**Kick-off: palletizing robot arm with gripper**

Print finishers still lift stacks of loose sheets from our cutting and folding lines onto pallets by hand. We want to offer them a palletizing robot arm with its gripper.

**Work**
- Stacks: loose A3 sheets (420 × 297 mm), 80 to 150 mm high, up to 25 kg. The wrist carries 50 kg including the gripper.
- Pick-up: from 50 mm rollers at 97 mm pitch, held at the far end only. The stack overhangs their free ends by 40 mm, with 50 mm clear behind it.
- Set-down: 150 to 1,300 mm above the floor, with the wrist centre up to 2.0 m from the turning axis, and up to 150° to either side.
- Some stacks go onto feeder tables 900 mm high, 1.7 m away, which lean up to 15° in any direction.
- Six stacks a minute, placed within ±2 mm.
- If current or air fails, the stack stays held.

**Surroundings**
- Print hall, 10 to 40 °C, paper dust.
- 400 V three-phase, 7 kVA; air at 6 bar. The control cabinet is a separate project.
- Anchored footprint within 1.1 × 1.1 m; total mass under 650 kg.
- Tool face to ISO 9409-1-100-6-M8, so that customers can fit other tools.
- The cable set must be replaceable on site with its plugs already fitted.

**Business**
- 200 a year.
- Works cost EUR 18,000 without the cabinet.
- We build machinery in small series. All tooling together may cost EUR 80,000, and two fitters with a crane assemble each machine.

# The design

## What the stacks ask of the arm

The stack weighs 25 kg and I allow the gripper the other 25 kg. With the wrist stretched out, their common centre lies about 0.5 m beyond the wrist centre. That stretched pose sizes the joints. The highest set-down at 2.0 m sizes the reach.

## Design decisions

**1. Six axes in series.** A four-axis palletizer with parallel links keeps its tool level and is cheaper, but it can't lean a stack onto the feeder tables. A gantry would need beams across both pallets and exceed the footprint. I take six axes.

**2. Link lengths and a stand.** The lower arm is 795 mm. The forearm is 1,195 mm, set 135 mm above the elbow axis. With the shoulder 268 mm ahead of the turning axis, the reach is 268 + 795 + √(1,195² + 135²) = 2,266 mm. At a 1,300 mm set-down the wrist stands 546 mm higher, at 1,846 mm. On the floor the shoulder would be at 475 mm, and the wrist 2.21 m away from it; the arm spans 2.00 m. A 560 mm stand brings the distance to 1.91 m.

**3. Lower arm on one side.** A forked arm would need bearings in line on both sides. I put one arm beside the shoulder and elbow, with the motors opposite. The offset of 140 mm tilts the J2 bearing with about 200 N·m (147 kg × 9.81 × 0.14). J1's acceleration tilts it the other way across with up to 1,860 N·m, so the moment rating of the reducer's angular-contact bearings has to be checked against both.

**4. Drives without a balancer.** Link masses are estimates.

| Joint | Needed, N·m | Lasting, N·m | Peak, N·m |
|---|---|---|---|
| J1 | 1,860 to accelerate | 1,960 | 4,900 |
| J2 | 2,720 | 3,130 | 7,840 |
| J3 | 1,210 | 1,591 | 3,978 |
| J4 | 245 | 326 | 816 |
| J5 | 245 | 281 | 433 |
| J6 | 95 | 130 | 204 |

- J1: about 600 kg·m² × 3.1 rad/s².
- J2: 9.81 × (50 × 2.5 + 90 × 0.4 + 52 × 0.85 + 36 × 1.5 + 9 × 2.0).
- J3: 9.81 × (50 × 1.7 + 36 × 0.7 + 9 × 1.2 + 52 × 0.05).
- J4 and J5: 50 × 9.81 × 0.5.
- J6: the stack's 25 × 9.81 × 0.327 = 80, and about 15 from the gripper.

J2 holds its load without a spring or gas balancer, which saves cost and mass. For the cost aim, J1 and J2 share one 4.4 kW motor type, and J4 and J5 one 1 kW type. Every motor has a brake and an absolute encoder.

J1 to J4 have cycloidal reducers. J5 and J6 have strain wave reducers, which are small enough for the wrist. J1 and J4 are hollow for the cables. Belts let the J4 and J5 motors lie beside their axes.

**5. Iron below, aluminium above.** Base, turret and lower arm are ductile iron, for stiffness. From the elbow outward the castings are A356, because every kilogram there loads J2. The lower arm is hollow, with walls of about 9 mm front and back and 12 mm at the sides; at its waist even J2's full lasting torque of 3,130 N·m would give only about 12 MPa. The forearm's waist is about 110 mm across and sees about 10 MPa. Stiffness and castable walls decide these sections.

**6. Joints that carry torque by friction.** Fifteen M10 and six M16 screws hold the arm on J2. At 45 and 120 kN preload and 0.15 friction they pass 0.15 × (15 × 45 × 0.096 + 6 × 120 × 0.07) ≈ 17 kN·m, against a peak of 7.84. Kidney-shaped steel plates lie under their heads. At J5 eight M8 pass 8 × 29 kN × 0.021 m × 0.15 = 731 N·m against 433, and a steel ring spreads their load on the aluminium. Spigots centre the links; diamond pins only set the angle.

**7. Stops.** J1 has a hardened 25 mm pin that meets a buffered block. Peak torque puts 4,900 / 0.206 = 23.8 kN on it. With 11.5 mm of lever that is 178 MPa in bending. J2 and J3 have 40 mm steel posts: bare ones on the lower arm strike others on the turret and the elbow, which wear polyurethane sleeves.

**8. A fork with a clamp and a pusher.** Suction would lift only the top sheet. Side jaws would buckle a loose stack. Five tines, 16 mm wide and 97 mm apart, enter the 47 mm gaps between rollers with 15.5 mm to spare on each side.

- Two 32 mm cylinders pull the clamp down with 2 × 691 mm² × 0.6 MPa = 830 N. At a friction of 0.25 on both faces that holds 415 N; the stack needs 25 × 8 = 200 N.
- The clamp's overhang makes 830 × 0.208 = 173 N·m. A size 20 profile rail takes it, with a carriage good for 350 N·m.
- If three tines carry clamp and stack, they see about 35 MPa at their screw holes.
- At the pallet a rodless cylinder pushes the stack off. Its 310 mm stroke ends 7 mm past the tips, which taper to 8 mm so that the stack drops little.

**9. Cables meant to go in with their plugs on.** The harness makes a slack turn in the base and rises through the J1 tube. It then runs by conduit into the hollow lower arm and on to the elbow box, where the leads that pass through J4 to the wrist are plugged to it. Slit grommets and split glands close round it afterwards. An external harness would be simpler to change but would catch on pallets.

Another conduit runs from the forearm's junction box to the gripper. It slides in a guide, so that its loop pays out what the wrist asks. Air arrives by a 6 mm hose in the same route.

## How it is made at 200 a year

One die for the elbow housing could eat most of the tooling budget, so nothing large is die-cast.

- **Castings:** sand-cast, cored where they are hollow, mostly with 1.1 to 2° of draft, then milled at seats and faces.
- **Stand:** sawn tube, 80 × 80 × 6 for the legs and smaller for the rails, and plate, welded, with the top faced afterwards.
- **Gripper plates, motor plates and elbow cover:** laser-cut, then drilled and tapped where needed; the cover is bent. The gripper's bars and blocks are sawn or milled.
- **Cable tube, trunnion, tool flange, J6 sleeve, stop posts:** turned. The J1 gears are hobbed and case-hardened.
- **Battery holder:** printed in PA12.
- **Bought:** motors, reducers, belts, pulleys, bearings, seals, cylinders, valves, profile rail, connectors, enclosure.

## Order of assembly and service

1. Weld, face and drill the stand.
2. Fit cable tube and J1 reducer to the base, and bolt the base down.
3. Add the turret and the J1 and J2 drives, then hoist the lower arm on.
4. Build the elbow with its J3 and J4 drives on the bench. Slacken the J4 plate 8 mm, slide the belt on, and draw it tight from above.
5. Add elbow, drum and forearm, then the finished wrist with its leads already in their grommet, which the forearm's end squeezes.
6. Pull in the harness from the base to the elbow, plug the wrist's leads to it there, and close its grommets and glands.
7. Fit the gripper: two dowels, one of them off the middle, let it go on one way only, and four straps hold it.
8. Grease with the venting plugs out. Set J2 and J3 with a gauge pin and the other joints by their marks.

## Check against the brief

- **50 kg at the wrist, 25 kg stack:** the joints hold 50 kg on lasting torque, J5 closest with 245 of 281 N·m. The gripper is estimated at 24 kg, and 25 + 24 = 49 leaves only 1 kg, so it has to be weighed before this counts as met. In motion J5 is tight: with the fork level and the loaded tool held to 8 m/s² it is estimated to carry 275 of 281 N·m, to be reckoned again with the weighed gripper. A leaning stack must be moved more gently.
- **Stack size:** met. The clamp closes to 70 and opens to 170 mm. A3 overhangs the outer tines by 8 mm a side, and its front lies over the falling tips.
- **Rollers:** met; the pusher's nose stays 30 mm short of their free ends, and the tines end 6 mm past the stack, where 50 mm are clear.
- **2.0 m at 150 to 1,300 mm:** met. At the top outer corner J5 stands at 95° of its 100° limit with this gripper. It reaches the limit again at full height when the wrist comes nearer than about 0.8 m, so high stacks must stand farther out than that; whether the customers' layouts allow it is still to be asked.
- **150° to either side:** met, 170°.
- **15° lean at the feeders:** met, with J5 near 85°.
- **Six a minute:** to be tested. J1 is held to 100°/s loaded at full reach, so a 180° swing takes about 2.4 s.
- **±2 mm:** to be tested.
- **Held without current or air:** met for current, as the brakes drop and the valves' springs shut the clamp. Missed for air: a check valve traps the pressure, and how long it holds is to be tested, but it leaks away in time, and a stack leaning 15° then slides, as tan 15° = 0.27 exceeds the friction of 0.25. Before release the clamp needs a lock that holds without air, within the gripper's last kilogram and J5's small reserve. Only 7 mm of rod stand free between each cylinder and its arm, and carriage and stroke take 192 of the rail's 200 mm. A longer rail with a brake that springs shut, or a separate rod with its own lock, has to be worked out.
- **Dust and temperature:** sealed reducers, covers and a filtered vent; to be tested.
- **Supply:** 400 V and 6 bar met; the 7 kVA is to be tested in the full cycle.
- **Footprint:** met, 944 × 944 mm.
- **Mass:** met by estimate, 575 kg.
- **Tool face:** met, with six M8 threads and an 8 mm dowel hole on a 100 mm circle, round a 63 mm pilot.
- **Cable change on site:** not shown. The power sockets of J1 and J2 are 36 mm across, and the J1 tube's bushes 40 mm inside: a plug of that size can't pass a 9 mm lead already in there (36 + 9 = 45). Slimmer plugs, or a way in from the turret, have to be worked out, then tested. The harness's life under J1's twist is to be tested too.
- **Works cost and tooling:** not costed. Shared motors, no balancer, a welded stand and sand patterns serve them, but both totals have to be worked out before release.
- **Two fitters with a crane:** open. The base has threads for four hoist rings; how turret, lower arm and elbow are slung has yet to be settled.

One trade-off remains. With this gripper and its conduit, J5 is limited to ±100° and J6 to ±180°. The stops are a miss: they hold the drives' peak torque, but not a hit at full speed. J1 can turn at 172°/s, and the loaded arm then brings ½ × 600 × 3.0² = 2,700 J to its stop; even over the buffer's full 10 mm that averages 270 kN, over eleven times the 23.8 kN reckoned above. At 23.8 kN the pin would need 2,700 / 23,800 = 0.113 m to come to rest, and the 20° that J1 turns beyond the brief's 150° would add only 0.206 × 0.349 = 0.072 m to the buffer's 0.01. So J1 needs both a longer damper and a stronger pin and block. Their travel and force have to be worked out, as do those of J2 and J3, and the stops tested for a full-speed hit with the rated load before release. The model has neither these stops nor the clamp's lock.

design.py (build123d, millimetres) builds the pieces and their assembly, and ends with product, the parts list, where each made piece names the folder of its shop programs. Its other words: bodies: what moves as one, the first standing still; joins: how the copies of a body hold; joints: a tree, each at 0 in the pose drawn; stops: copies that meet at the end of a range; couples: gears, screws, belts and cables; cables: drawn only; order: each copy with the way it comes from, and how far; show: about six seconds of the product at work; stands: false if it is held, hung or bolted down; mounted: what a wall, door or bench holds; yearly: how many are made in a year; spec: the ratings, loads, sizes and flows of such a product; drives: what moves each axis; tools: tool points with their payload; unit: two parts of one bought reducer or screw. Part 1 of 5:

FILE: design.py
"""Six-axis palletizing robot, 50 kg, with a fork gripper, on a welded stand."""

import functools
import math
from bisect import bisect
from dataclasses import dataclass, replace
from itertools import accumulate

from build123d import *


# ---------------------------------------------------------------- Axes
STAND_H = 560
SHOULDER_X, SHOULDER_Z = 268, 475
ARM_L = 795
ARM_Y = -140  # output faces of the J2 and J3 reducers
ELBOW_RISE = 135
FOREARM_L = 1195
FLANGE_L = 165

POSE = {"J1": 0, "J2": -69.7, "J3": 73.2, "J4": 3, "J5": 86.5, "J6": -2}
RANGE = {"J1": (-170, 170), "J2": (-90, 135), "J3": (-185, 80), "J4": (-200, 200), "J5": (-130, 130), "J6": (-360, 360)}
MASTERING, GAUGE_D = {"J2": -90, "J3": 72}, 5  # there a gauge pin drops through the lower arm into turret and elbow housing; the other axes have zero marks

NEAR, FAR = Rot(90, 0, 0), Rot(-90, 0, 0)  # z toward -y, toward +y
AHEAD, BACK = Rot(0, 90, 0) * Rot(0, 0, 90), Rot(0, -90, 0) * Rot(0, 0, -90)  # z toward +x, toward -x; y stays up
DOWN = Rot(180, 0, 0)

BASE = Pos(0, 0, STAND_H)
TURRET = BASE * Rot(0, 0, POSE["J1"])
SHOULDER = TURRET * Pos(SHOULDER_X, ARM_Y, SHOULDER_Z) * NEAR
ARM = SHOULDER * Rot(0, 0, 90 - POSE["J2"])
ELBOW = TURRET * Pos(SHOULDER_X, 0, SHOULDER_Z) * Rot(0, POSE["J2"], 0) * Pos(0, 0, ARM_L) * Rot(0, POSE["J3"], 0)
FOREARM = ELBOW * Pos(0, 0, ELBOW_RISE) * Rot(POSE["J4"], 0, 0)
WRIST = FOREARM * Pos(FOREARM_L, 0, 0)
HAND = WRIST * Rot(0, POSE["J5"] - 90, 0)
TOOL = HAND * Pos(0, 0, -FLANGE_L) * Rot(0, 0, POSE["J6"])

# ---------------------------------------------------------------- Hole patterns
PITCH = {3: 0.5, 4: 0.7, 5: 0.8, 6: 1, 8: 1.25, 10: 1.5, 12: 1.75, 16: 2}
CLEAR = {3: 3.4, 4: 4.5, 5: 5.5, 6: 6.6, 8: 9, 10: 11, 12: 13.5, 16: 17.5}
CORE = {3: 2.5, 4: 3.3, 5: 4.2, 6: 5, 8: 6.8, 10: 8.5, 12: 10.2, 16: 14}
SINK = {4: 8, 5: 10, 6: 11, 8: 15, 10: 18, 12: 20, 16: 26}
WAY = {"+X": (1, 0, 0), "-X": (-1, 0, 0), "+Y": (0, 1, 0), "-Y": (0, -1, 0), "+Z": (0, 0, 1), "-Z": (0, 0, -1)}
POINT = math.tan(math.radians(20)) / 2  # height of a 140 degree drill point, in diameters
DRAFT = 1.5
PLAY, WIDE_PLAY = 0.04, 0.1  # a spigot is this much under its seat; the second on the large flanges
CENTRE = [(0, 0)]
LINK_DOWEL, WRIST_DOWEL = (8, 18), (6, 16)  # they clock each link on its reducer or on the link before it; both are diamond pins, so that the spigot alone centres


@dataclass(frozen=True)
class Holes:
    """Like holes in the face that looks along up, at that level; at gives their other two coordinates."""

    up: str
    level: float
    at: list
    d: float
    depth: float
    kind: str = "drill"  # drill, tap, ream, seat (a fit with a flat floor) or recess
    blind: bool = False
    sink: tuple = ()  # counterbore or spot face above the level: diameter, height
    fine: float = 0  # pitch of a fine thread
    lead: float = 0  # chamfer at the mouth
    spare: float = 1.5  # a blind hole is drilled so much deeper than it is reamed

    @property
    def pitch(self):
        return self.fine or PITCH[self.d]

    @property
    def bit(self):
        if self.kind == "tap":
            return self.d - self.fine if self.fine else CORE[self.d]
        return self.d - 0.2 if self.kind == "ream" else self.d

    @property
    def drilled(self):
        return self.depth + (0 if not self.blind else 3 * self.pitch if self.kind == "tap" else self.spare if self.kind == "ream" else 0)

    def points(self, above=0):
        k = "XYZ".index(self.up[1])
        return [Vector(*p[:k], self.level, *p[k:]) + Vector(WAY[self.up]) * above for p in self.at]

    def places(self, above=0):
        return [Plane(p, z_dir=WAY[self.up]).location for p in self.points(above)]

    def radial(self, about=(0, 0)):
        """The place of a single hole, with x pointing away from the middle of its flange."""
        point, middle = replace(self, at=[*self.at, about]).points()
        return Plane(point, x_dir=point - middle, z_dir=WAY[self.up]).location


def clear(up, level, at, size, depth, sunk=0):
    """Clearance holes for screws whose heads bear at the level."""
    return Holes(up, level, at, CLEAR[size], depth, sink=(SINK[size], sunk) if sunk else ())


def tapped(up, level, at, size, depth, blind=True, **more):
    return Holes(up, level, at, size, depth, "tap", blind, **more)


def seat(up, level, d, depth, at=CENTRE, lead=0.8):
    return Holes(up, level, at, d, depth, "seat", lead=lead)


def recess(up, level, d, depth, at=CENTRE):
    return Holes(up, level, at, d, depth, "recess")


def pinned(up, level, at, dowel=LINK_DOWEL):
    """Reamed holes for one half of a dowel."""
    return Holes(up, level, at, dowel[0], dowel[1] / 2 + 1, "ream", True)


def mark(up, level, at, d=4, depth=12):
    """A zero mark: the two of an axis lie in line at its zero."""
    return Holes(up, level, [at], d, depth, "recess")


def polar(r, angles, about=(0, 0)):
    return [(about[0] + r * math.cos(math.radians(a)), about[1] + r * math.sin(math.radians(a))) for a in angles]


def circle(d, count, start=0, about=(0, 0)):
    return polar(d / 2, [start + 360 * k / count for k in range(count)], about)


def grid(us, vs):
    return [(u, v) for u in us for v in vs]


def both(v, about=0):
    return (about - v, about + v)


def mirrored(points):
    """An outline from its half above the x axis."""
    return [*points, *((x, -y) for x, y in reversed(points))]


# ---------------------------------------------------------------- Features
def spun(profile):
    """The solid that an (r, z) outline sweeps about z."""
    return Solid.revolve(Face(Wire.make_polygon([(r, 0, z) for r, z in profile])), 360, Axis.Z)


def turn(profile, place=Location(), mode=Mode.ADD):
    add(spun(profile).moved(place), mode=mode)


def post(d, z0, z1, at=CENTRE, place=Location(), mode=Mode.ADD, draft=0):
    """Cylinders from z0 to z1; with draft they narrow toward z1."""
    top = d / 2 - abs(z1 - z0) * math.tan(math.radians(draft))
    add([spun([(0, z0), (d / 2, z0), (top, z1), (0, z1)]).moved(place * Pos(*p)) for p in at], mode=mode)


def bore(d, z0, z1, at=CENTRE, place=Location()):
    post(d, z0, z1, at, place, Mode.SUBTRACT)


def block(xs, ys, zs, mode=Mode.ADD):
    with Locations(Vector(*(sum(s) / 2 for s in (xs, ys, zs)))):
        Box(*(abs(b - a) for a, b in (xs, ys, zs)), mode=mode)


def drill(*patterns, place=Location()):
    tools = []
    for h in patterns:
        r = h.d / 2
        mouth = [(0, h.sink[1]), (h.sink[0] / 2, h.sink[1]), (h.sink[0] / 2, 0)] if h.sink else [(0, 0)]
        wall = [(r + h.lead, 0), (r, -h.lead)] if h.lead else [(r, 0)]
        step = [(h.bit / 2, -h.depth), (h.bit / 2, -h.drilled)] if h.drilled > h.depth else []
        tool = spun([*mouth, *wall, (r, -h.depth), *step, (0, -h.drilled - h.bit * POINT * h.blind)])
        tools += [tool.moved(place * p) for p in h.places()]
    add(tools, mode=Mode.SUBTRACT)


def outline(points, r=0):
    """A sketch through points; corners are rounded by r, or by a point's third number."""
    with BuildSketch() as shape:
        with BuildLine():
            Polyline(*(p[:2] for p in points), close=True)
        make_face()
        for p in points:
            if radius := p[2] if len(p) > 2 else r:
                fillet(shape.vertices().sort_by_distance((*p[:2], 0))[0], radius)
    face = shape.face()
    return face if face.normal_at().Z > 0 else -face


def revolved(profile):
    """A solid about x from (r, x) points with their fillets."""
    face = outline([(profile[0][1], 0), *((p[1], p[0], *p[2:]) for p in profile), (profile[-1][1], 0)])
    return Solid.revolve(face, 360, Axis.X)


def oblong(xs, ys, r=0):
    return outline([(xs[0], ys[0]), (xs[1], ys[0]), (xs[1], ys[1]), (xs[0], ys[1])], r)


def pad(face, z0, z1, place=Location(), draft=0, mode=Mode.ADD):
    """Extrudes a sketch from z0 to z1; with draft it narrows toward z1."""
    face = face.moved(Pos(0, 0, z0))
    add(extrude(face if z1 > z0 else -face, abs(z1 - z0), taper=draft, mode=Mode.PRIVATE).moved(place), mode=mode)


def cut(face, z0, z1, place=Location(), draft=0):
    pad(face, z0, z1, place, draft, Mode.SUBTRACT)


def blend(r):
    """Fillets the inside corners that the last feature made."""
    fillet([e for e in edges(Select.NEW) if e.is_interior], r)


def ear(centre, point, width, middle=0.87):
    """A round-ended lug that reaches out to the point."""
    with BuildSketch() as shape:
        SlotCenterPoint(Vector(centre) + (Vector(point) - Vector(centre)) * middle, point, width)
    return shape.face()


def tangent(point, centre, r, side):
    """Where a line from the point touches the circle."""
    dx, dy = point[0] - centre[0], point[1] - centre[1]
    return polar(r, [math.degrees(math.atan2(dy, dx) + side * math.acos(r / math.hypot(dx, dy)))], centre)[0]


def gear_outline(module, teeth, backlash):
    """Involute spur teeth of 20 degrees, the first on the x axis."""
    pitch_r, angle = module * teeth / 2, math.radians(20)
    base_r, root_r, tip_r = pitch_r * math.cos(angle), pitch_r - 1.25 * module, pitch_r + module
    involute = lambda r: math.tan(a := math.acos(min(base_r / r, 1))) - a
    half = lambda r: math.degrees((math.pi * module / 2 - backlash) / (2 * pitch_r) + involute(pitch_r) - involute(r))
    foot_r = root_r + 0.3 * module
    radii = [foot_r + (tip_r - foot_r) * k / 4 for k in range(5)]
    root = min(half(foot_r) + math.degrees(0.2 * module / root_r), 0.9 * 180 / teeth)
    edges = []
    for k in range(teeth):
        at = lambda r, a: Vector(*polar(r, [360 * k / teeth + a])[0])
        edges += [
            Edge.make_line(at(root_r, -root), at(foot_r, -half(foot_r))),
            Edge.make_spline([at(r, -half(r)) for r in radii]),
            Edge.make_three_point_arc(at(tip_r, -half(tip_r)), at(tip_r, 0), at(tip_r, half(tip_r))),
            Edge.make_spline([at(r, half(r)) for r in reversed(radii)]),
            Edge.make_line(at(foot_r, half(foot_r)), at(root_r, root)),
            Edge.make_line(at(root_r, root), at(root_r, 360 / teeth - root)),
        ]
    return Face(Wire(edges))


def section(x, y0, y1, z0, z1, n, mid, slope):
    """The outline across x: y0 to y1 wide at height mid, z0 to z1 high; n says how full it is above and below."""
    y, half, edges = (y0 + y1) / 2, (y1 - y0) / 2, []
    for high, power in zip((z1 - mid, z0 - mid), n):
        lean = min(slope * abs(high), 0.6 * half)
        turns = [k * math.pi / 400 for k in range(401)]
        rise = [abs(math.sin(t)) ** (2 / power) if 0 < k < 400 else 0 for k, t in enumerate(turns)]
        fine = [Vector(x, y + (half - lean * r) * math.copysign(abs(math.cos(t)) ** (2 / power), math.cos(t)), mid + high * r) for t, r in zip(turns, rise)]
        run = [0, *accumulate((b - a).length for a, b in zip(fine, fine[1:]))]
        spots = [(bisect(run, s := run[-1] * k / 20) - 1, s) for k in range(1, 20)]
        points = [fine[0], *(fine[i] + (fine[i + 1] - fine[i]) * ((s - run[i]) / (run[i + 1] - run[i])) for i, s in spots), fine[-1]]
        ways = [Vector(0, -lean, way * high).normalized() * (run[-1] / 20) for way in (1, -1)]
        edges.append(Edge.make_spline(points, ways, parameters=list(range(21)), scale=False))
    return Wire(edges)


def barrel(row, depth):
    """Rows that close an end as a barrel about z."""
    x, half, z0, z1, mid = row
    steps = (0.12, 0.2, 0.3, 0.4, 0.5, 0.6, 0.7, 0.8, 0.87, 0.93, 0.97, 0.99, 1)
    return [(x + depth * (1 - math.sqrt(1 - f * f)), half * f, *(mid + (z - mid) * (1 - (1 - f) ** 4 * 1.3) for z in (z0, z1)), mid) for f in steps]


def even(rows, count):
    """Rows at even steps, on curves that pass through the given ones and never overshoot them."""
    steps = [math.hypot(b[0] - a[0], max(abs(v - u) for u, v in zip(a[1:], b[1:]))) for a, b in zip(rows, rows[1:])]
    rates = [[(v - u) / h for u, v in zip(a, b)] for a, b, h in zip(rows, rows[1:], steps)]
    slopes = [rates[0], *([2 * p * q / (p + q) if p * q > 0 else 0 for p, q in zip(a, b)] for a, b in zip(rates, rates[1:])), rates[-1]]
    out = []
    for i in range(count):
        s, k = i * sum(steps) / (count - 1), 0
        while k < len(steps) - 1 and s > steps[k]:
            s, k = s - steps[k], k + 1
        t, h = s / steps[k], steps[k]
        out.append([(1 + 2 * t) * (1 - t) ** 2 * a + t * (1 - t) ** 2 * h * p + t * t * (3 - 2 * t) * b + t * t * (t - 1) * h * q for a, b, p, q in zip(rows[k], rows[k + 1], slopes[k], slopes[k + 1])])
    return out


def flowing(rows, n, count):
    """A smooth solid along x through rows (x, half width, z0, z1, mid), drafted from mid."""
    rows = even(rows, count)
    near = [(rows[max(k - 1, 0)], rows[min(k + 1, len(rows) - 1)]) for k in range(len(rows))]
    steep = [min(math.hypot(1, (b[1] - a[1]) / (b[0] - a[0])), 4) for a, b in near]
    return Solid.make_loft([section(x, -half, half, z0, z1, n, mid, math.tan(math.radians(DRAFT)) * s) for (x, half, z0, z1, mid), s in zip(rows, steep)])


# ---------------------------------------------------------------- Bought drives
@dataclass(frozen=True)
class Servo:
    """A servo motor with brake and absolute encoder; its flange face is z = 0 and its shaft points to +z."""

    flange: float
    pilot: float
    pcd: float
    screw: int
    shaft: float
    shaft_l: float
    key: float
    end_screw: int
    plate: float  # these four run from the flange face to the far end of each section
    stator: float
    brake: float
    length: float
    socket: float  # how far the plugs stand out, on the +x side

    def bolts(self, about=(0, 0)):
        return circle(self.pcd, 4, 45, about)

    @property
    def holes(self):
        return clear("-Z", -self.plate, self.bolts(), self.screw, self.plate)

    @property
    def end_thread(self):
        return tapped("+Z", self.shaft_l, CENTRE, self.end_screw, 2 * self.end_screw + 5)

    @property
    def key_top(self):
        return self.shaft / 2 + {5: 2, 6: 2.5, 10: 3}[self.key]  # DIN 6885

    @property
    def power_plug(self):
        return (self.flange / 2 + self.socket, 0, -0.8 * self.stator)

    @property
    def encoder_plug(self):
        return (0.36 * self.flange + self.socket, 0, -(self.brake + self.length) / 2)


MAIN_SERVO = Servo(180, 114.3, 200, 12, 35, 79, 10, 12, 18, 126, 190, 238, 34)  # J1 and J2
ELBOW_SERVO = Servo(130, 110, 145, 8, 22, 58, 6, 6, 13, 130, 180, 218, 30)
WRIST_SERVO = Servo(80, 70, 90, 5, 19, 35, 6, 6, 8, 92, 128, 155, 14)  # J4 and J5
HAND_SERVO = Servo(60, 50, 70, 5, 14, 30, 5, 5, 7, 92, 126, 150, 2)  # with flying leads
SHAFT_SHOULDER, MOTOR_PILOT_H, LEAD_IN = 5, 3, 0.8


def make_motor(m):
    half, notch = m.flange / 2, m.pcd / 8**0.5 - m.screw
    with BuildPart() as motor:
        pad(oblong(both(half), both(half), m.flange / 14), -m.plate, 0)
        post(m.pilot - PLAY, 0, MOTOR_PILOT_H)
        chamfer(motor.edges().sort_by(Axis.Z)[-1], 0.5)
        corner = [(half, notch - 3), (notch, notch - 3), (notch - 3, notch), (notch - 3, half)]
        pad(outline(mirrored([*corner, *((-x, y) for x, y in reversed(corner))])), -m.stator, -m.plate)
        if m is MAIN_SERVO:
            for k, u in grid(range(4), (*both(36), *both(47))):  # grooves in the frame
                cut(oblong(both(2, half), both(2, u)), 12 - m.stator, -m.plate - 22, Rot(0, 0, 90 * k))
            post(10, -m.stator - 6, -m.stator, circle(184, 4, -24))  # tie bolts
        post(0.2 * m.flange, 0, m.power_plug[0], [(0, m.power_plug[2])], AHEAD)
        bore(m.shaft + 7.05, -m.stator, MOTOR_PILOT_H)
        bore(0.52 * m.flange + 1, -m.stator + 8, -m.plate - 4)
        drill(m.holes)
    return motor.part


def make_rotor(m):
    with BuildPart() as rotor:
        post(m.shaft + 7, -m.brake - 6, SHAFT_SHOULDER)
        post(m.shaft - 0.02, SHAFT_SHOULDER, m.shaft_l)
        chamfer(rotor.edges().sort_by(Axis.Z)[-1], LEAD_IN)
        post(0.52 * m.flange, -m.stator + 9, -m.plate - 5)  # magnets
        post(0.6 * m.flange, -m.stator - 14, -m.stator - 8)  # brake disc
        pad(oblong(both(m.key / 2 - 0.01), (SHAFT_SHOULDER + 3, m.shaft_l - 3), 0.45 * m.key), 0, m.key_top, AHEAD)  # round-ended key to DIN 6885
        drill(m.end_thread)
    return rotor.part


def make_brake(m):
    d = 0.9 * m.flange
    with BuildPart() as brake:
        post(d, -m.brake, -m.stator)
        if m is MAIN_SERVO:
            with BuildSketch(Plane.XY.offset(-m.brake)):
                with PolarLocations(d / 2, 48):
                    Rectangle(10, 5)
            extrude(amount=m.brake - m.stator - 22, mode=Mode.SUBTRACT)  # cooling ribs
        bore(m.shaft + 8, -m.brake, -m.stator)
        bore(0.6 * m.flange + 2, -m.stator - 14.3, -m.stator - 7.7)
    return brake.part


def make_encoder(m):
    with BuildPart() as encoder:
        post(0.72 * m.flange, -m.length, -m.brake)
        fillet(encoder.edges().sort_by(Axis.Z)[0], m.flange / 20)
        post(0.15 * m.flange, 0, m.encoder_plug[0], [(0, m.encoder_plug[2])], AHEAD)
        bore(m.shaft + 8, -m.brake - 7, -m.brake)
    return encoder.part


def keyed_bore(m, z0, z1):
    bore(m.shaft, z0, z1)
    block((0, m.key_top + 0.3), both(m.key / 2), (z0, z1), Mode.SUBTRACT)


@dataclass(frozen=True)
class Reducer:
    """A three-crank cycloidal reducer; its output face is z = 0 and its case lies toward -z."""

    ratio: int
    output: float
    pilot: float
    body: float
    flange: float
    flange_z: tuple
    spigot: float
    length: float
    pcd: float
    count: int
    screw: int
    small: tuple  # output screws: size, radius, angles in a group
    large: tuple
    motor: Servo
    motor_z: float

    def group(self, screws, middle=0):
        return polar(screws[1], [middle + a for a in screws[2]])

    def groups(self, screws, first, about=(0, 0)):
        return [p for k in range(3) for p in polar(screws[1], [first + 120 * k + a for a in screws[2]], about)]

    def bolts(self, about=(0, 0)):
        return circle(self.pcd, self.count, 180 / self.count, about)

    @property
    def holes(self):
        return clear("+Z", self.flange_z[1], self.bolts(), self.screw, self.flange_z[1] - self.flange_z[0])

    @property
    def threads(self):
        return [tapped("+Z", 0, self.groups(s, 60), s[0], 2 * s[0] + 2) for s in (self.small, self.large)]

    @property
    def dowel_hole(self):
        return pinned("+Z", 0, [(self.large[1] + 10, 0)])

    @property
    def input_end(self):
        return self.motor_z + self.motor.shaft_l + 45

    @property
    def input_hole(self):
        return clear("+Z", self.input_end, CENTRE, self.motor.end_screw, 45)


J2_REDUCER = Reducer(151, 214, 90, 236, 280, (-44, -22), 232, 125, 260, 16, 12, (10, 96, (-28, -14, 0, 14, 28)), (16, 70, both(11.5)), MAIN_SERVO, -188)
J3_REDUCER = Reducer(156, 184, 80, 204, 244, (-42, -20), 200, 100, 226, 16, 10, (8, 82, (-31, -17, 0, 17, 31)), (12, 62, both(12)), ELBOW_SERVO, -158)
PILOT_H, SPIGOT_L, CORD = 4, 14, 3
MOTOR_SEAT_H, MAIN_MOTOR_RING, J3_MOTOR_RING = MOTOR_PILOT_H + 0.8 * CORD, 108, 104  # the pilot squeezes an O-ring on the floor of its seat


def ring_groove(bore_d, face, way):
    """A face groove for an O-ring of that bore, which it squeezes by a fifth."""
    r, floor = (bore_d + CORD) / 2, face + way * 0.8 * CORD
    turn([(r - 2, face), (r + 2, face), (r + 2, floor), (r - 2, floor)], mode=Mode.SUBTRACT)


def make_reducer_case(g):
    (low, high), inner, spigot = g.flange_z, g.output / 2 + 0.1, (g.spigot - WIDE_PLAY) / 2
    with BuildPart() as case:
        turn([(inner, -2), (g.body / 2, -2), (g.body / 2, high), (g.flange / 2, high), (g.flange / 2, low), (spigot, low), (spigot, low - SPIGOT_L + 1), (spigot - 1, low - SPIGOT_L),
              (spigot - 6, low - SPIGOT_L), (spigot - 6, -g.length), (inner - 16, -g.length), (inner - 16, -30.1), (inner, -30.1)])
        ring_groove(g.spigot + 2, low, 1)
        drill(g.holes)
    return case.part


def make_reducer_carrier(g):
    r, hole = g.output / 2, g.motor.shaft / 2 + 8.1
    with BuildPart() as carrier:
        turn([(hole, PILOT_H), (g.pilot / 2 - 1, PILOT_H), ((g.pilot - PLAY) / 2, PILOT_H - 1), ((g.pilot - PLAY) / 2, 0), (r, 0), (r, -30), (r - 16, -30), (r - 16, -g.length + 2), (hole, -g.length + 2)])
        ring_groove(g.pilot + 10, 0, -1)
        drill(*g.threads, g.dowel_hole)
    return carrier.part


def make_input_gear(g):
    with BuildPart() as gear:
        post(g.motor.shaft + 16, g.motor_z + SHAFT_SHOULDER, g.input_end)
        keyed_bore(g.motor, g.motor_z, g.motor_z + g.motor.shaft_l + 1)
        drill(g.input_hole, seat("-Z", g.motor_z + SHAFT_SHOULDER, g.motor.shaft, 2))
    return gear.part


# Hollow cycloidal reducer of J1, in the base's heights
J1_RATIO = 39
J1_CARRIER_D, J1_CARRIER_Z = 260, (152, 240)
J1_CASE_D, J1_FLANGE_D, J1_SPIGOT_D = 300, 347, 284
J1_FLANGE_Z, J1_INPUT_Z = (217, 237), 256
J1_CARRIER_BOLTS = circle(195, 9)
J1_CASE_BOLTS = polar(162, [*range(40, 161, 20), *range(200, 301, 20)])
J1_GEAR_BOLTS = circle(104, 6)
J1_CARRIER_THREADS = tapped("-Z", J1_CARRIER_Z[0], J1_CARRIER_BOLTS, 16, 28)
J1_CARRIER_PIN = pinned("-Z", J1_CARRIER_Z[0], polar(100, [20]))
J1_CASE_THREADS = tapped("+Z", J1_FLANGE_Z[1], circle(324, 18), 12, 20, False)
J1_INPUT_THREADS = tapped("+Z", J1_INPUT_Z, J1_GEAR_BOLTS, 6, 12, False)
J1_INPUT_PILOT, J1_CARRIER_RING, J1_CASE_RING = 70, 150, 290  # both O-rings lie inside their bolt circles


def make_j1_carrier():
    (low, high), r = J1_CARRIER_Z, (J1_CARRIER_D - WIDE_PLAY) / 2
    with BuildPart() as carrier:
        turn([(30, low), (r - 1, low), (r, low + 1), (r, high), (40.1, high), (40.1, low + 38), (30, low + 38)])
        ring_groove(J1_CARRIER_RING, low, 1)
        drill(J1_CARRIER_THREADS, J1_CARRIER_PIN)
    return carrier.part


def make_j1_case():
    (low, high), inner, spigot = J1_FLANGE_Z, J1_CARRIER_D / 2 + 0.1, (J1_SPIGOT_D - WIDE_PLAY) / 2
    with BuildPart() as case:
        turn([(inner, J1_CARRIER_Z[0] + 7), (J1_CASE_D / 2, J1_CARRIER_Z[0] + 7), (J1_CASE_D / 2, low), (J1_FLANGE_D / 2, low), (J1_FLANGE_D / 2, high), (spigot, high), (spigot, high + 9), (spigot - 1, high + 10), (inner, high + 10)])
        ring_groove(J1_CASE_RING, high, -1)
        drill(J1_CASE_THREADS)
    return case.part


def make_j1_input():
    top, pilot = J1_INPUT_Z, (J1_INPUT_PILOT - PLAY) / 2
    with BuildPart() as sleeve:
        turn([(30, top - 64), (40, top - 64), (40, top - 12), (60, top - 12), (60, top), (pilot, top), (pilot, top + 3), (30, top + 3)])
        drill(J1_INPUT_THREADS)
    return sleeve.part


# Hollow-shaft cycloidal reducer of J4, with z along the forearm from J3
J4_RATIO = 60
J4_BACK, J4_FACE, J4_OUTPUT, J4_BODY_D, J4_OUTPUT_D, J4_BORE = 200, 236, 289, 146, 130, 30
J4_CASE_HOLES = clear("+Z", J4_FACE + 14, circle(164, 8, 22.5), 8, 14)
J4_POSTS = [*grid(both(60), [18]), *grid(both(51), [41])]
J4_BACK_THREADS = tapped("-Z", J4_BACK, J4_POSTS, 6, 16)
J4_OUTPUT_THREADS = tapped("+Z", J4_OUTPUT, circle(106, 12), 8, 18)
J4_OUTPUT_PIN = pinned("+Z", J4_OUTPUT, polar(40, [15]))
J4_PULLEY_FACE = 190
J4_GREASE_PORT = Holes("-X", -J4_BODY_D / 2, [(-7, 206)], 4, 8)
J4_VENT_PORT = replace(J4_GREASE_PORT, up="+X", level=-J4_GREASE_PORT.level)
J4_INPUT_THREADS = tapped("-Z", J4_PULLEY_FACE, circle(60, 6), 4, 8, False)


def make_j4_case():
    r, inner = (J4_BODY_D - PLAY) / 2, J4_OUTPUT_D / 2 + 0.1
    with BuildPart() as case:
        turn([(23.1, J4_BACK), (r - 1, J4_BACK), (r, J4_BACK + 1), (r, J4_FACE), (90, J4_FACE), (90, J4_CASE_HOLES.level), (r, J4_CASE_HOLES.level), (r, J4_OUTPUT - 6), (inner, J4_OUTPUT - 6), (inner, J4_FACE), (23.1, J4_FACE)])
        drill(J4_CASE_HOLES, J4_BACK_THREADS, J4_GREASE_PORT, J4_VENT_PORT)
    return case.part


def make_j4_output():
    r, inner = (J4_OUTPUT_D - PLAY) / 2, J4_BORE / 2
    with BuildPart() as output:
        turn([(inner, J4_BACK - 32), (inner + 2, J4_BACK - 32), (inner + 2, J4_FACE + 0.1), (r, J4_FACE + 0.1), (r, J4_OUTPUT - 1), (r - 1, J4_OUTPUT), (inner, J4_OUTPUT)])
        drill(J4_OUTPUT_THREADS, J4_OUTPUT_PIN)
    return output.part


def make_j4_input():
    with BuildPart() as shaft:
        post(46 - PLAY, J4_PULLEY_FACE - 12, J4_FACE - 1)
        post(72, J4_PULLEY_FACE, J4_PULLEY_FACE + 8)
        bore(J4_BORE + 6, J4_PULLEY_FACE - 12, J4_FACE)
        drill(J4_INPUT_THREADS)
    return shaft.part


# Strain wave reducer of J5, with z outward from the wrist's middle
J5_RATIO = 100
J5_OUTPUT, J5_FACE, J5_BODY_D, J5_OUTPUT_D = 52, 84, 110, 80
J5_CASE_HOLES = clear("+Z", J5_FACE + 10, circle(125, 8), 6, 10)
J5_OUTPUT_THREADS = tapped("-Z", J5_OUTPUT, circle(42, 8, 22.5), 8, 16)
J5_OUTPUT_PIN = pinned("-Z", J5_OUTPUT, [(34, 0)], WRIST_DOWEL)


def make_j5_case():
    r, inner = (J5_BODY_D - PLAY) / 2, J5_OUTPUT_D / 2 + 0.1
    with BuildPart() as case:
        turn([(inner, J5_OUTPUT + 5), (r - 1, J5_OUTPUT + 5), (r, J5_OUTPUT + 6), (r, J5_FACE), (69, J5_FACE), (69, J5_CASE_HOLES.level), (13.1, J5_CASE_HOLES.level), (13.1, J5_FACE - 5), (inner, J5_FACE - 5)])
        drill(J5_CASE_HOLES)
    return case.part


def make_j5_output():
    with BuildPart() as output:
        post(J5_OUTPUT_D - PLAY, J5_OUTPUT, J5_FACE - 5.1)
        chamfer(output.edges().sort_by(Axis.Z)[0], 0.8)
        drill(J5_OUTPUT_THREADS, J5_OUTPUT_PIN)
    return output.part


def make_j5_input():
    m = WRIST_SERVO
    with BuildPart() as shaft:
        post(26, J5_FACE - 4.5, J5_FACE + 13)
        post(m.shaft - 0.02, J5_FACE + 13, J5_FACE + m.shaft_l)
        block((0, m.key_top), both(m.key / 2 - 0.01), (J5_FACE + 14, J5_FACE + m.shaft_l - 3))
    return shaft.part


# Strain wave reducer of J6, in heights from the J5 axis
J6_RATIO = 80
J6_BACK, J6_FACE, J6_OUTPUT, J6_BODY_D, J6_FLANGE_D, J6_OUTPUT_D = -95, -101, -146, 94, 122, 80
J6_BOLTS = circle(110, 8, 22.5)
J6_CASE_HOLES = clear("-Z", J6_FACE - 26, J6_BOLTS, 5, 26)  # through the outer ring of its bearing
J6_MOTOR_THREADS = tapped("+Z", J6_BACK, HAND_SERVO.bolts(), 5, 12)
J6_OUTPUT_THREADS = tapped("-Z", J6_OUTPUT, circle(44, 6, 30), 8, 14, False)
J6_OUTPUT_PIN = pinned("-Z", J6_OUTPUT, [(33, 0)], WRIST_DOWEL)
J6_INPUT_HOLE = clear("-Z", J6_BACK - HAND_SERVO.shaft_l - 6.8, CENTRE, HAND_SERVO.end_screw, 6.8)


def make_j6_case():
    r, inner, low, floor = (J6_BODY_D - PLAY) / 2, J6_OUTPUT_D / 2 + 0.1, J6_CASE_HOLES.level, J6_OUTPUT + 14.1
    with BuildPart() as case:
        turn([(14.1, J6_BACK), (r - 1, J6_BACK), (r, J6_BACK - 1), (r, J6_FACE), (J6_FLANGE_D / 2, J6_FACE), (J6_FLANGE_D / 2, low), (r, low), (r, J6_OUTPUT + 5), (inner, J6_OUTPUT + 5), (inner, floor), (14.1, floor)])
        drill(seat("+Z", J6_BACK, HAND_SERVO.pilot, 4), J6_CASE_HOLES, J6_MOTOR_THREADS)
    return case.part


def make_j6_output():
    with BuildPart() as output:
        post(J6_OUTPUT_D - PLAY, J6_OUTPUT, J6_OUTPUT + J6_OUTPUT_THREADS.depth)
        chamfer(output.edges().sort_by(Axis.Z)[0], 0.8)
        bore(14, J6_OUTPUT, J6_OUTPUT + J6_OUTPUT_THREADS.depth)
        drill(J6_OUTPUT_THREADS, J6_OUTPUT_PIN)
    return output.part


def make_j6_input():
    with BuildPart() as generator:
        post(28, J6_INPUT_HOLE.level, J6_BACK - SHAFT_SHOULDER)
        keyed_bore(HAND_SERVO, J6_BACK - HAND_SERVO.shaft_l - 1, J6_BACK)
        drill(J6_INPUT_HOLE, seat("+Z", J6_BACK - SHAFT_SHOULDER, HAND_SERVO.shaft, 2))
    return generator.part


# HTD 5M pulleys and belts, 15 wide
MOTOR_TEETH, J4_TEETH, J5_TEETH = 30, 60, 40
J4_BELT_SPAN, J5_BELT_SPAN = 97, 232.4  # belts of 425 and 640
PULLEY_W, PULLEY_Z = 20, 13
J4_PULLEY_HOLES = clear("-Z", 0, J4_INPUT_THREADS.at, 4, PULLEY_W)


def pulley_r(teeth):
    return 5 * teeth / (2 * math.pi) - 0.57


def pulley_thread(teeth):
    return tapped("+X", pulley_r(teeth), [(0, PULLEY_W / 2)], 5, pulley_r(teeth) - WRIST_SERVO.key_top, False)


def make_pulley(teeth):
    r = pulley_r(teeth)
    with BuildPart() as pulley:
        with BuildSketch():
            Circle(r)
            with PolarLocations(r - 0.55, teeth):
                Circle(1.6, mode=Mode.SUBTRACT)
        extrude(amount=PULLEY_W)
        if teeth == MOTOR_TEETH:  # the driven pulleys have no flanges, so that the belts slide on
            post(2 * r + 6, 0, 1.5)
            post(2 * r + 6, PULLEY_W - 1.5, PULLEY_W)
        if teeth == J4_TEETH:
            bore(46, 0, PULLEY_W)
            drill(J4_PULLEY_HOLES)
        else:
            keyed_bore(WRIST_SERVO, 0, PULLEY_W)
            drill(pulley_thread(teeth))
    return pulley.part


def make_belt(teeth, span):
    """Round the driven pulley at the origin and the motor's at y = span."""
    def loop(grow):
        large, small = pulley_r(teeth) + grow, pulley_r(MOTOR_TEETH) + grow
        lean = math.degrees(math.asin((large - small) / span))
        (a, b), (c, d) = polar(large, (lean, 180 - lean)), polar(small, (lean, 180 - lean), (0, span))
        return Face(Wire([Edge.make_line(a, c), Edge.make_three_point_arc(c, (0, span + small), d), Edge.make_line(d, b), Edge.make_three_point_arc(b, (0, -large), a)]))

    with BuildPart() as belt:
        pad(loop(1.8), 2.5, PULLEY_W - 2.5)
        cut(loop(0), 0, PULLEY_W)
    return belt.part


# ---------------------------------------------------------------- Standard parts
BEARING = (80, 100, 10)  # 6816
JOURNAL_R = (BEARING[0] + 0.01) / 2  # k5: the inner ring is pressed up to its shoulder
BEARING_SEAT_D, BEARING_SEAT_H = BEARING[1] + 0.02, BEARING[2] + 0.5  # H7: the outer ring floats, for the reducer's own bearings locate the shaft
J1_SEAL = (56, 72, 8)
PIN_PRESS, SMALL_PIN_PRESS = 0.03, 0.02  # r6, over and under 10 across
HEADS = {"ISO4762": {3: (5.5, 3), 4: (7, 4), 5: (8.5, 5), 6: (10, 6), 8: (13, 8), 10: (16, 10), 12: (18, 12), 16: (24, 16)}, "ISO7380": {3: (5.7, 1.65), 4: (7.6, 2.2), 5: (9.5, 2.75), 6: (10.5, 3.3)}, "ISO4017": {6: (10, 4), 12: (18, 7.5), 16: (24, 10)}}
KEYS = {3: 2.5, 4: 3, 5: 4, 6: 5, 8: 6, 10: 8, 12: 10, 16: 14}


def hexagon(flats):
    return outline(circle(flats / math.cos(math.pi / 6), 6))


@functools.cache
def make_screw(standard, size, length):
    r, tip = size / 2, min(0.12 * size, 0.6)
    with BuildPart() as screw:
        turn([(0, 0), (r, 0), (r, tip - length), (r - tip, -length), (0, -length)])
        if standard == "ISO4026":
            cut(hexagon(size / 2), -0.45 * size, 0)
        elif standard == "ISO4017":
            pad(hexagon(HEADS[standard][size][0]), 0, HEADS[standard][size][1])
        else:
            d, h = HEADS[standard][size]
            crown = [(d / 2, 0.9 * h), (0.45 * d, h)] if standard == "ISO4762" else [(d / 2, 0.15 * h), (0.45 * d, 0.4 * h), (0.36 * d, 0.72 * h), (0.26 * d, h)]
            turn([(0, 0), (d / 2, 0), *crown, (0, h)])
            cut(hexagon(KEYS[size] if standard == "ISO4762" else 0.42 * d), 0.45 * h, h)
    return screw.part


def make_ring(inner, outer, height, edge=0):
    with BuildPart() as ring:
        post(outer, 0, height)
        bore(inner, 0, height)
        if edge:
            chamfer(ring.edges().filter_by(GeomType.CIRCLE), edge)
    return ring.part


def make_bearing_ring(outer):
    (bore_d, d, width), race, ball = BEARING, BEARING[0] + 7, 3
    with BuildPart() as ring:
        add(make_ring(race + 0.1, d, width, 0.6) if outer else make_ring(bore_d, race, width, 0.6))
        with Locations((0, 0, width / 2)):
            Torus(race / 2, ball + 0.05 * outer, mode=Mode.SUBTRACT if outer else Mode.ADD)
    return ring.part


def make_nut(size, flats, height):
    with BuildPart() as nut:
        pad(hexagon(flats), 0, height)
        bore(size, 0, height)
    return nut.part


def make_dowel(d, length):
    with BuildPart() as dowel:
        post(d, 0, length)
        chamfer(dowel.edges().filter_by(GeomType.CIRCLE), d / 10)
    return dowel.part


def make_diamond_pin(d, length, shank):
    """Relieved along x above its shank, which is ground to r6."""
    with BuildPart() as pin:
        add(make_dowel(d, length))
        post(d + (PIN_PRESS if d > 10 else SMALL_PIN_PRESS), d / 10, shank)
        for k in range(2):
            cut(outline([(0.36 * d, 0), (0.1 * d, d / 2), (d, d / 2), (d, -d / 2), (0.1 * d, -d / 2)]), shank, length, Rot(0, 0, 180 * k))
    return pin.part


def make_o_ring(bore_d):
    with BuildPart() as ring:
        Torus((bore_d + CORD) / 2, CORD / 2)
    return ring.part


def make_plug():
    """Screw plug M10 x 1 to DIN 908."""
    with BuildPart() as plug:
        post(10, -8, 0)
        post(14, 0, 3)
        cut(hexagon(5), -2, 3)
    return plug.part


def make_gland(thread, bore_d, d, height):
    with BuildPart() as gland:
        post(thread, -6, 0)
        pad(hexagon(0.86 * d), 0, 0.25 * height)
        turn([(0, 0.25 * height), (d / 2, 0.25 * height), (d / 2, 0.75 * height), (0.42 * d, height), (0, height)])
        bore(bore_d, -6, height)
    return gland.part


HARNESS_BAND, CONDUIT_BAND, BAND_W, BAND_T, BAND_TAB = 36, 28, 15, 3, 2
BAND_REACH = {HARNESS_BAND: 40, CONDUIT_BAND: 27}


def band_hole(d):
    return clear("+Y", BAND_TAB - d / 2 - BAND_T, [(BAND_REACH[d], 0)], 6, BAND_TAB)


def make_band(d):
    """A rubber-lined P-clip to DIN 3016; the back of its tab looks toward -y."""
    hole = band_hole(d)
    with BuildPart() as band:
        post(d + 2 * BAND_T - 0.4, *both(BAND_W / 2))
        block((0, hole.at[0][0] + 8), (hole.level - BAND_TAB, hole.level), both(BAND_W / 2))
        bore(d, *both(BAND_W / 2))
        drill(hole)
    return band.part


@dataclass(frozen=True)
class Saddle:
    """A two-part holder for a conduit that runs along x; it is screwed on from behind."""

    bore: float
    rise: float
    screws: tuple

    @property
    def threads(self):
        return tapped("-Z", 0, grid([0], self.screws), 6, 10)

    @property
    def middle(self):
        return (0, 0, self.rise)


ARM_CLAMP, ARM_GUIDE, GRIPPER_GUIDE, SADDLE_W = Saddle(36, 22, both(22)), Saddle(38, 22, both(22)), Saddle(31, 31, (0,)), 20


def make_saddle(s):
    with BuildPart() as saddle:
        post(s.bore + 8, *both(SADDLE_W / 2), [(0, s.rise)], AHEAD)
        block(both(SADDLE_W / 2), both(max(s.screws) + 6), (0, s.rise - 4))
        split(bisect_by=Plane.XY)
        r, half = s.bore / 2, SADDLE_W / 2
        turn([(0, -half), (r + 2, -half), (r, 3 - half), (r, half - 3), (r + 2, half), (0, half)], Pos(*s.middle) * AHEAD, Mode.SUBTRACT)
        drill(s.threads)
    return saddle.part


LUG_T, LUG_L = 1, 16


def make_earth_lug():
    with BuildPart() as lug:
        post(10, 0, LUG_T)
        block(both(2.5), (0, LUG_L), (0, LUG_T))
        block(both(2.5), (7, LUG_L), (0, 5))
        bore(5.3, 0, LUG_T)
    return lug.part


# ---------------------------------------------------------------- Hard stops of J2 and J3: steel posts stand in bored seats, each under an M16 screw,
# and the arm's bare post strikes one that wears a polyurethane sleeve
POST_D, POST_L, POST_SEAT, BUFFER_D, STOP_BOSS_D = 40, 37, 10, 60, 66
POST_HOLE = clear("+Z", 20, CENTRE, 16, 20, POST_L - 20)
POST_R = (POST_D - PLAY) / 2
STOP_POST = [(0, 0), (POST_R, 0), (POST_R, POST_L - 1), (POST_R - 1, POST_L), (0, POST_L)]
STOP_SLEEVE = (POST_D - 1, BUFFER_D, POST_L - POST_SEAT - 1)


def make_stop_post():
    with BuildPart() as stop:
        turn(STOP_POST)
        drill(POST_HOLE)
    return stop.part


def make_stop_sleeve():
    return make_ring(*STOP_SLEEVE)


# ---------------------------------------------------------------- Grommets: slit, they go round the finished harness, and grip it when squeezed by a sixth in their seats
GROMMET_T, GROMMET_SEAT_D, GROMMET_SEAT_H, SLIT, BUNDLE_D = 6, 50, 5, 0.6, 30
INNER, OUTER, RIM = polar(8, range(0, 360, 60)), polar(12, (30, 150, 270, 90)), polar(13.5, (241, 210, 330, 299))  # places in the harness
WRIST_LEADS = [((-12, 0), 6), ((2, 0), 5), ((12, -12), 6), ((12, 12), 5)]


def grommet(seat_d, leads):
    with BuildPart() as disc:
        post(seat_d - 0.4, 0, GROMMET_T)
        for at, d in leads:
            bore(d, 0, GROMMET_T, [at])
            cut(oblong((0, seat_d), both(SLIT / 2)), 0, GROMMET_T, Pos(*at) * Rot(0, 0, math.degrees(math.atan2(at[1], at[0]))))
    return disc.part


def make_harness_grommet():
    return grommet(GROMMET_SEAT_D, [((0, 0), BUNDLE_D)])


# ---------------------------------------------------------------- Stand
FOOT, FOOT_T, FOOT_AT = 220, 20, 362
TOP, TOP_T = 544, 20
LEG, LEG_WALL, LEG_LOW, LEG_HIGH = 80, 6, 324, 205  # the leg's middle at the foot and at the top plate
LEG_RISE = STAND_H - TOP_T - FOOT_T
LEG_TILT = math.degrees(math.atan(2**0.5 * (LEG_LOW - LEG_HIGH) / LEG_RISE))
LEG_LEAN = Location((0, 0, 0), (1, -1, 0), LEG_TILT)
LEG_PLACE = Pos(LEG_LOW, LEG_LOW, FOOT_T) * LEG_LEAN
LEG_L = LEG_RISE / math.cos(math.radians(LEG_TILT))
LEG_END = Plane(LEG_LEAN.inverse()).z_dir  # how the level cuts lie in the leg
LEG_SIDE = Plane(LEG_PLACE * Pos(-LEG / 2, 0, 0) * AHEAD)  # the face that the rails meet
LOWER_RAIL, TOP_RAIL = (60, 40, 4, 112), (50, 25, 3, STAND_H - TOP_T - 12.5)  # wide, high, wall, height of its middle
QUARTERS = [Rot(0, 0, 90 * k) for k in range(4)]
ANCHOR_HOLES = Holes("+Z", FOOT_T, [(76, 76), (76, -76), (-76, 76)], 22, FOOT_T)  # for M20 floor anchors
BASE_BOLTS = [*grid(both(207), both(184)), *grid(both(158), both(140))]
BASE_DOWELS = grid(both(176), [-206])
LIFTING_POINTS = grid(both(245), both(145))
TOP_THREADS = tapped("+Z", TOP_T, BASE_BOLTS, 16, TOP_T, False)
TOP_DOWELS = Holes("+Z", TOP_T, BASE_DOWELS, 12, TOP_T, "ream")
TOP_HOLES = Holes("+Z", TOP_T, grid(both(254), both(254)), 14, TOP_T)
TOP_STUD_HOLES = clear("+Z", TOP_T, LIFTING_POINTS, 16, TOP_T)  # clear the studs of the base's hoist rings


def tube_section(w, h, wall):
    return oblong(both(w / 2), both(h / 2), 1.5 * wall) - oblong(both(w / 2 - wall), both(h / 2 - wall), 0.5 * wall)


def rail_place(rail):
    return Pos(0, LEG_LOW - (LEG_LOW - LEG_HIGH) * (rail[3] - FOOT_T) / LEG_RISE, rail[3])


def rail_end(rail):
    """Half the rail's length along its middle."""
    return (LEG_SIDE.origin - rail_place(rail).position).dot(LEG_SIDE.z_dir) / LEG_SIDE.z_dir.X


def rail_vent(rail):
    return Holes("-Z", -rail[1] / 2, CENTRE, 5, rail[2])


def make_leg():
    with BuildPart() as leg:
        pad(tube_section(LEG, LEG, LEG_WALL).face(), -LEG, LEG_L + LEG)
        split(bisect_by=Plane((0, 0, 0), z_dir=LEG_END), keep=Keep.TOP)
        split(bisect_by=Plane((0, 0, LEG_L), z_dir=LEG_END), keep=Keep.BOTTOM)
    return leg.part


def make_rail(rail):
    half, n = rail_end(rail), LEG_SIDE.z_dir
    with BuildPart() as tube:
        pad(tube_section(*rail[:3]).face(), -half - LEG, half + LEG, AHEAD)
        for side in (1, -1):
            split(bisect_by=Plane((side * half, 0, 0), z_dir=(side * n.X, n.Y, n.Z)), keep=Keep.BOTTOM)
        drill(rail_vent(rail))
    return tube.part


def make_foot_plate():
    with BuildPart() as foot:
        pad(oblong(both(FOOT / 2), both(FOOT / 2), 22), 0, FOOT_T)
        bore(24, 0, FOOT_T, [(LEG_LOW - FOOT_AT,) * 2])  # vents the leg
        drill(ANCHOR_HOLES)
    return foot.part


TOP_OPENING = 280


def make_stand_top():  # faced flat after welding
    with BuildPart() as top:
        pad(oblong(both(TOP / 2), both(TOP / 2), 6), 0, TOP_T)
        bore(TOP_OPENING, 0, TOP_T)
        drill(TOP_THREADS, TOP_DOWELS, TOP_HOLES, TOP_STUD_HOLES)
    return top.part


# ---------------------------------------------------------------- Base
BASE_FOOT, BASE_FOOT_T = [(355, 68), (140, 282), (-140, 282), (-355, 68)], 22
FOOT_PAD, FOOT_PAD_H = [(136, 120), (226, 120), (226, 188), (194, 220), (136, 220)], 3

BASE_D, BASE_H, BASE_WALL, BASE_DECK = 336, 157, 14, 124
WING_W, WING_LOW, WING_HIGH = 176, 122, 150
BOX_X, BOX_W, BOX_H, PANEL_X = -295, 208, 160, -287
STOP_PAD, STOP_PAD_H = ((-244, -171), both(46)), 166
BASE_HOLES = Holes("+Z", 20, BASE_BOLTS, CLEAR[16], 20, sink=(34, 12))
BASE_DOWEL_HOLES = Holes("+Z", BASE_FOOT_T, BASE_DOWELS, 12, BASE_FOOT_T, "ream")
BASE_FACE = recess("+Z", BOX_H, BASE_D, BOX_H - BASE_H)
BASE_SEAT = seat("+Z", BASE_H, J1_CARRIER_D, BASE_H - J1_CARRIER_Z[0])
TUBE_SEAT = seat("+Z", J1_CARRIER_Z[0], 68, 8)
TUBE_WAY = recess("+Z", J1_CARRIER_Z[0], 54, J1_CARRIER_Z[0] - BASE_DECK)
CARRIER_HOLES = clear("-Z", BASE_DECK + 3, J1_CARRIER_BOLTS, 16, J1_CARRIER_Z[0] - BASE_DECK - 3, 6)
BASE_PIN = pinned("+Z", J1_CARRIER_Z[0], J1_CARRIER_PIN.at)
LIFTING_THREADS = tapped("+Z", BASE_FOOT_T, LIFTING_POINTS, 16, BASE_FOOT_T - FOOT_PAD_H, False)  # for four hoist rings
STOP_X, STOP_BOLTS = -206, grid(both(17), both(27))
STOP_THREADS = tapped("+Z", STOP_PAD_H, [(STOP_X + x, y) for x, y in STOP_BOLTS], 12, STOP_PAD_H - BOX_H + BASE_WALL, False)
HANGER_THREAD = tapped("-Z", CARRIER_HOLES.level, [(-122, band_hole(HARNESS_BAND).at[0][0])], 6, 12, sink=(18, 6))
BASE_EARTH_THREAD = tapped("-Z", CARRIER_HOLES.level, [(-118, -4)], 5, 10, sink=(36, 6))  # left bare
PANEL_Z, PANEL, PANEL_T = 95, (186, 120), 5
PANEL_FACE = (both(BOX_W / 2 + 12), (PANEL_Z - PANEL[1] / 2 - 2, BOX_H + 4))
WINDOW, WINDOW_R = (both(74), both(49, PANEL_Z)), 11
PANEL_BOLTS = grid(both(81), (-42, 0, 42))
PANEL_THREADS = tapped("-X", PANEL_X, [(y, PANEL_Z + z) for y, z in PANEL_BOLTS], 5, 13, False)
RATING_Y, RATING_Z, RATING = -277, 68, (102, 60)
RATING_FACE, RATING_R = (both(RATING[0] / 2 + 2), both(RATING[1] / 2 + 2, RATING_Z)), 5.5
RATING_BOLTS = grid(both(46), both(25))
RATING_THREADS = tapped("-Y", RATING_Y, [(x, RATING_Z + z) for x, z in RATING_BOLTS], 3, 6)


def wings(inset, low, high):
    """The two hollow buttresses beside the drum, whose roofs slope outward."""
    half, reach = WING_W / 2 - inset, BASE_FOOT[1][1] - inset
    with BuildPart() as buttresses:
        pad(oblong(both(half), both(reach), 12), low, high, draft=DRAFT)
        for side in (1, -1):
            split(bisect_by=Plane((0, side * reach, WING_LOW - inset), z_dir=(0, side * (WING_HIGH - WING_LOW), BASE_FOOT[1][1] - BASE_D / 2 + 10)), keep=Keep.BOTTOM)
        fillet([e for e in buttresses.edges() if e.bounding_box().min.Z > WING_LOW / 2 and abs(e.center().X) + abs(e.center().Y) / 4 > 0.8 * half], 7)
    return buttresses.part


@functools.cache
def base_body():
    with BuildPart() as base:
        post(BASE_D, FOOT_PAD_H, BASE_H, draft=DRAFT)
        add(wings(0.8, FOOT_PAD_H, WING_HIGH))
        blend(6)
        with BuildPart():
            pad(oblong((BOX_X, 0), both(BOX_W / 2), 12), FOOT_PAD_H, BOX_H, draft=DRAFT)
            fillet(edges().group_by(Axis.Z)[-1], 6)
            bore(BASE_D - 30, 0, BOX_H)
        pad(outline(mirrored(BASE_FOOT), 30), FOOT_PAD_H, BASE_FOOT_T, draft=DRAFT)
        fillet([e for e in base.edges().filter_by_position(Axis.Z, BASE_FOOT_T - 0.01, BASE_FOOT_T + 0.01) if e.is_interior], 7)
        pad(oblong(*STOP_PAD, 8), BOX_H - 2, STOP_PAD_H, draft=10)
        for x, y in grid((1, -1), (1, -1)):  # bolt pads, and the ribs that tie them to the drum
            pad(outline([(x * u, y * v) for u, v in FOOT_PAD], 8), FOOT_PAD_H, 0, draft=10)
            spoke = Rot(0, 0, math.degrees(math.atan2(y * BASE_BOLTS[3][1], x * BASE_BOLTS[3][0])))
            pad(oblong((BASE_D / 2 - 10, 294), both(23), 10), BASE_FOOT_T - 2, BASE_FOOT_T + 4, spoke, 20)
            with BuildPart():
                pad(oblong((BASE_D / 2 - 12, 191), both(8), 5), BASE_FOOT_T, 100, spoke, DRAFT)
                split(bisect_by=Plane(spoke * Pos(191, 0, BASE_FOOT_T + 8) * Rot(0, 66, 0)), keep=Keep.BOTTOM)
    return base.part


@functools.cache
def base_room(low=FOOT_PAD_H):
    """Open underneath."""
    with BuildPart() as room:
        post(BASE_D - 2 * BASE_WALL - 6, low, BASE_DECK, draft=DRAFT)
        fillet(room.edges().sort_by(Axis.Z)[-1], 10)
        add(wings(BASE_WALL + 2, low, BASE_DECK - 2))
        with BuildPart():
            pad(oblong((PANEL_X + 12, -BASE_D / 2 - 4), both(BOX_W / 2 - BASE_WALL + 2), 6), low, BOX_H - BASE_WALL)
            fillet(edges().group_by(Axis.Z)[-1], 5)
        pad(oblong((-BASE_D / 2 - 20, 0), both(BOX_W / 2 - BASE_WALL - 6), 8), low, BASE_DECK - 12, draft=DRAFT)
    return room.part


def make_base():
    with BuildPart() as base:
        add(base_body())
        add(base_room(), mode=Mode.SUBTRACT)
        cut(oblong(*PANEL_FACE), -PANEL_X, 20 - PANEL_X, BACK)
        cut(oblong(*WINDOW, WINDOW_R), -PANEL_X - 14, -PANEL_X, BACK)
        cut(oblong(*RATING_FACE, RATING_R), -RATING_Y, 10 - RATING_Y, NEAR)
        drill(BASE_FACE, BASE_SEAT, TUBE_SEAT, TUBE_WAY, BASE_HOLES, BASE_DOWEL_HOLES, CARRIER_HOLES, STOP_THREADS, PANEL_THREADS, RATING_THREADS)
        drill(HANGER_THREAD, BASE_EARTH_THREAD, BASE_PIN, LIFTING_THREADS)
    return base.part


RATING_HOLES = clear("+Z", 1, RATING_BOLTS, 3, 1)


def make_rating_plate():
    with BuildPart() as plate:
        pad(oblong(both(RATING[0] / 2), both(RATING[1] / 2), 4), 0, RATING_HOLES.level)
        drill(RATING_HOLES)
    return plate.part


# The rear panel and all that it carries are; its z points out of the base
PANEL_PLACE = BASE * Pos(PANEL_X, 0, PANEL_Z) * BACK
POWER_SOCKET, SIGNAL_SOCKET = ((-48, 0), 103), ((48, 14), 70)  # bulkhead housings 16B and 6B: place, and length between the screws
CONNECTORS = (POWER_SOCKET, SIGNAL_SOCKET)
CELL_AT, CELL_D, CELL_L = (0, -20), 14.5, 50
BATTERY_BOARD_AT, BATTERY_BOARD, BATTERY_BOARD_BOLTS, STANDOFF_H = (0, 28), (50, 38), grid(both(20), both(14)), 10
CELL_PLUGS, ENCODER_PLUGS = grid(both(9), [11]), grid(range(-10, 11, 4), [-11])  # a pair of pins for each encoder
HOLDER_T, HOLDER_W, HOLDER_HALF, HOLDER_REACH, FOAM_T = 2, 30, 14.8, 30, 3
PANEL_HOLES = clear("+Z", PANEL_T, PANEL_BOLTS, 5, PANEL_T)
CONNECTOR_THREADS = tapped("+Z", PANEL_T, [p for (x, y), length in CONNECTORS for p in grid(both(16, x), both(length / 2, y))], 4, PANEL_T, False)
AIR_THREAD = tapped("+Z", PANEL_T, [(44, -40)], 14, PANEL_T, False, fine=1)
HOLDER_THREADS = tapped("+Z", PANEL_T, grid(both(25, CELL_AT[0]), [CELL_AT[1]]), 3, PANEL_T, False)
STANDOFF_HOLES = Holes("+Z", PANEL_T, [(BATTERY_BOARD_AT[0] + u, BATTERY_BOARD_AT[1] + v) for u, v in BATTERY_BOARD_BOLTS], 4.2, PANEL_T)
EARTH_THREAD = tapped("+Z", PANEL_T, [(65, -38)], 5, PANEL_T, False)  # left bare
CONNECTOR_FLANGE, LEVER_W = 4, 57
HOLDER_HOLES = clear("+Z", HOLDER_T, grid(both(25), [0]), 3, HOLDER_T)
HOLDER_H = CELL_D + 2 * 0.7 * FOAM_T
HOLDER_TAB, HOLDER_TAB_Y = (24, 8), CELL_L / 2 + 0.3  # wide and deep; the tabs keep the cells lengthwise


def make_connector_panel():
    with BuildPart() as panel:
        pad(oblong(both(PANEL[0] / 2), both(PANEL[1] / 2), 6), 0, PANEL_T)
        for (x, y), length in CONNECTORS:
            cut(oblong(both(17.5, x), both(length / 2 - 9, y), 2), 0, PANEL_T)
        drill(PANEL_HOLES, CONNECTOR_THREADS, AIR_THREAD, HOLDER_THREADS, STANDOFF_HOLES, EARTH_THREAD)
    return panel.part


def make_connector(socket):
    half = socket[1] / 2
    with BuildPart() as housing:
        pad(oblong(both(21.5), both(half + 5), 3), 0, CONNECTOR_FLANGE)
        pad(oblong(both(21.5), both(half - 5), 5), CONNECTOR_FLANGE, 24)
        pad(oblong(both(17), both(half - 13), 2), -14, 0)
        for side in (1, -1):  # locking levers
            block(both(LEVER_W / 2), (side * (half - 30), side * (half - 10)), (12, 20))
            block(both(9), (0, side * (half + 2)), (12, 20))
        cut(oblong(both(17.5), both(half - 9), 3), 12, 24)
        drill(clear("+Z", CONNECTOR_FLANGE, grid(both(16), both(half)), 4, CONNECTOR_FLANGE))
    return housing.part
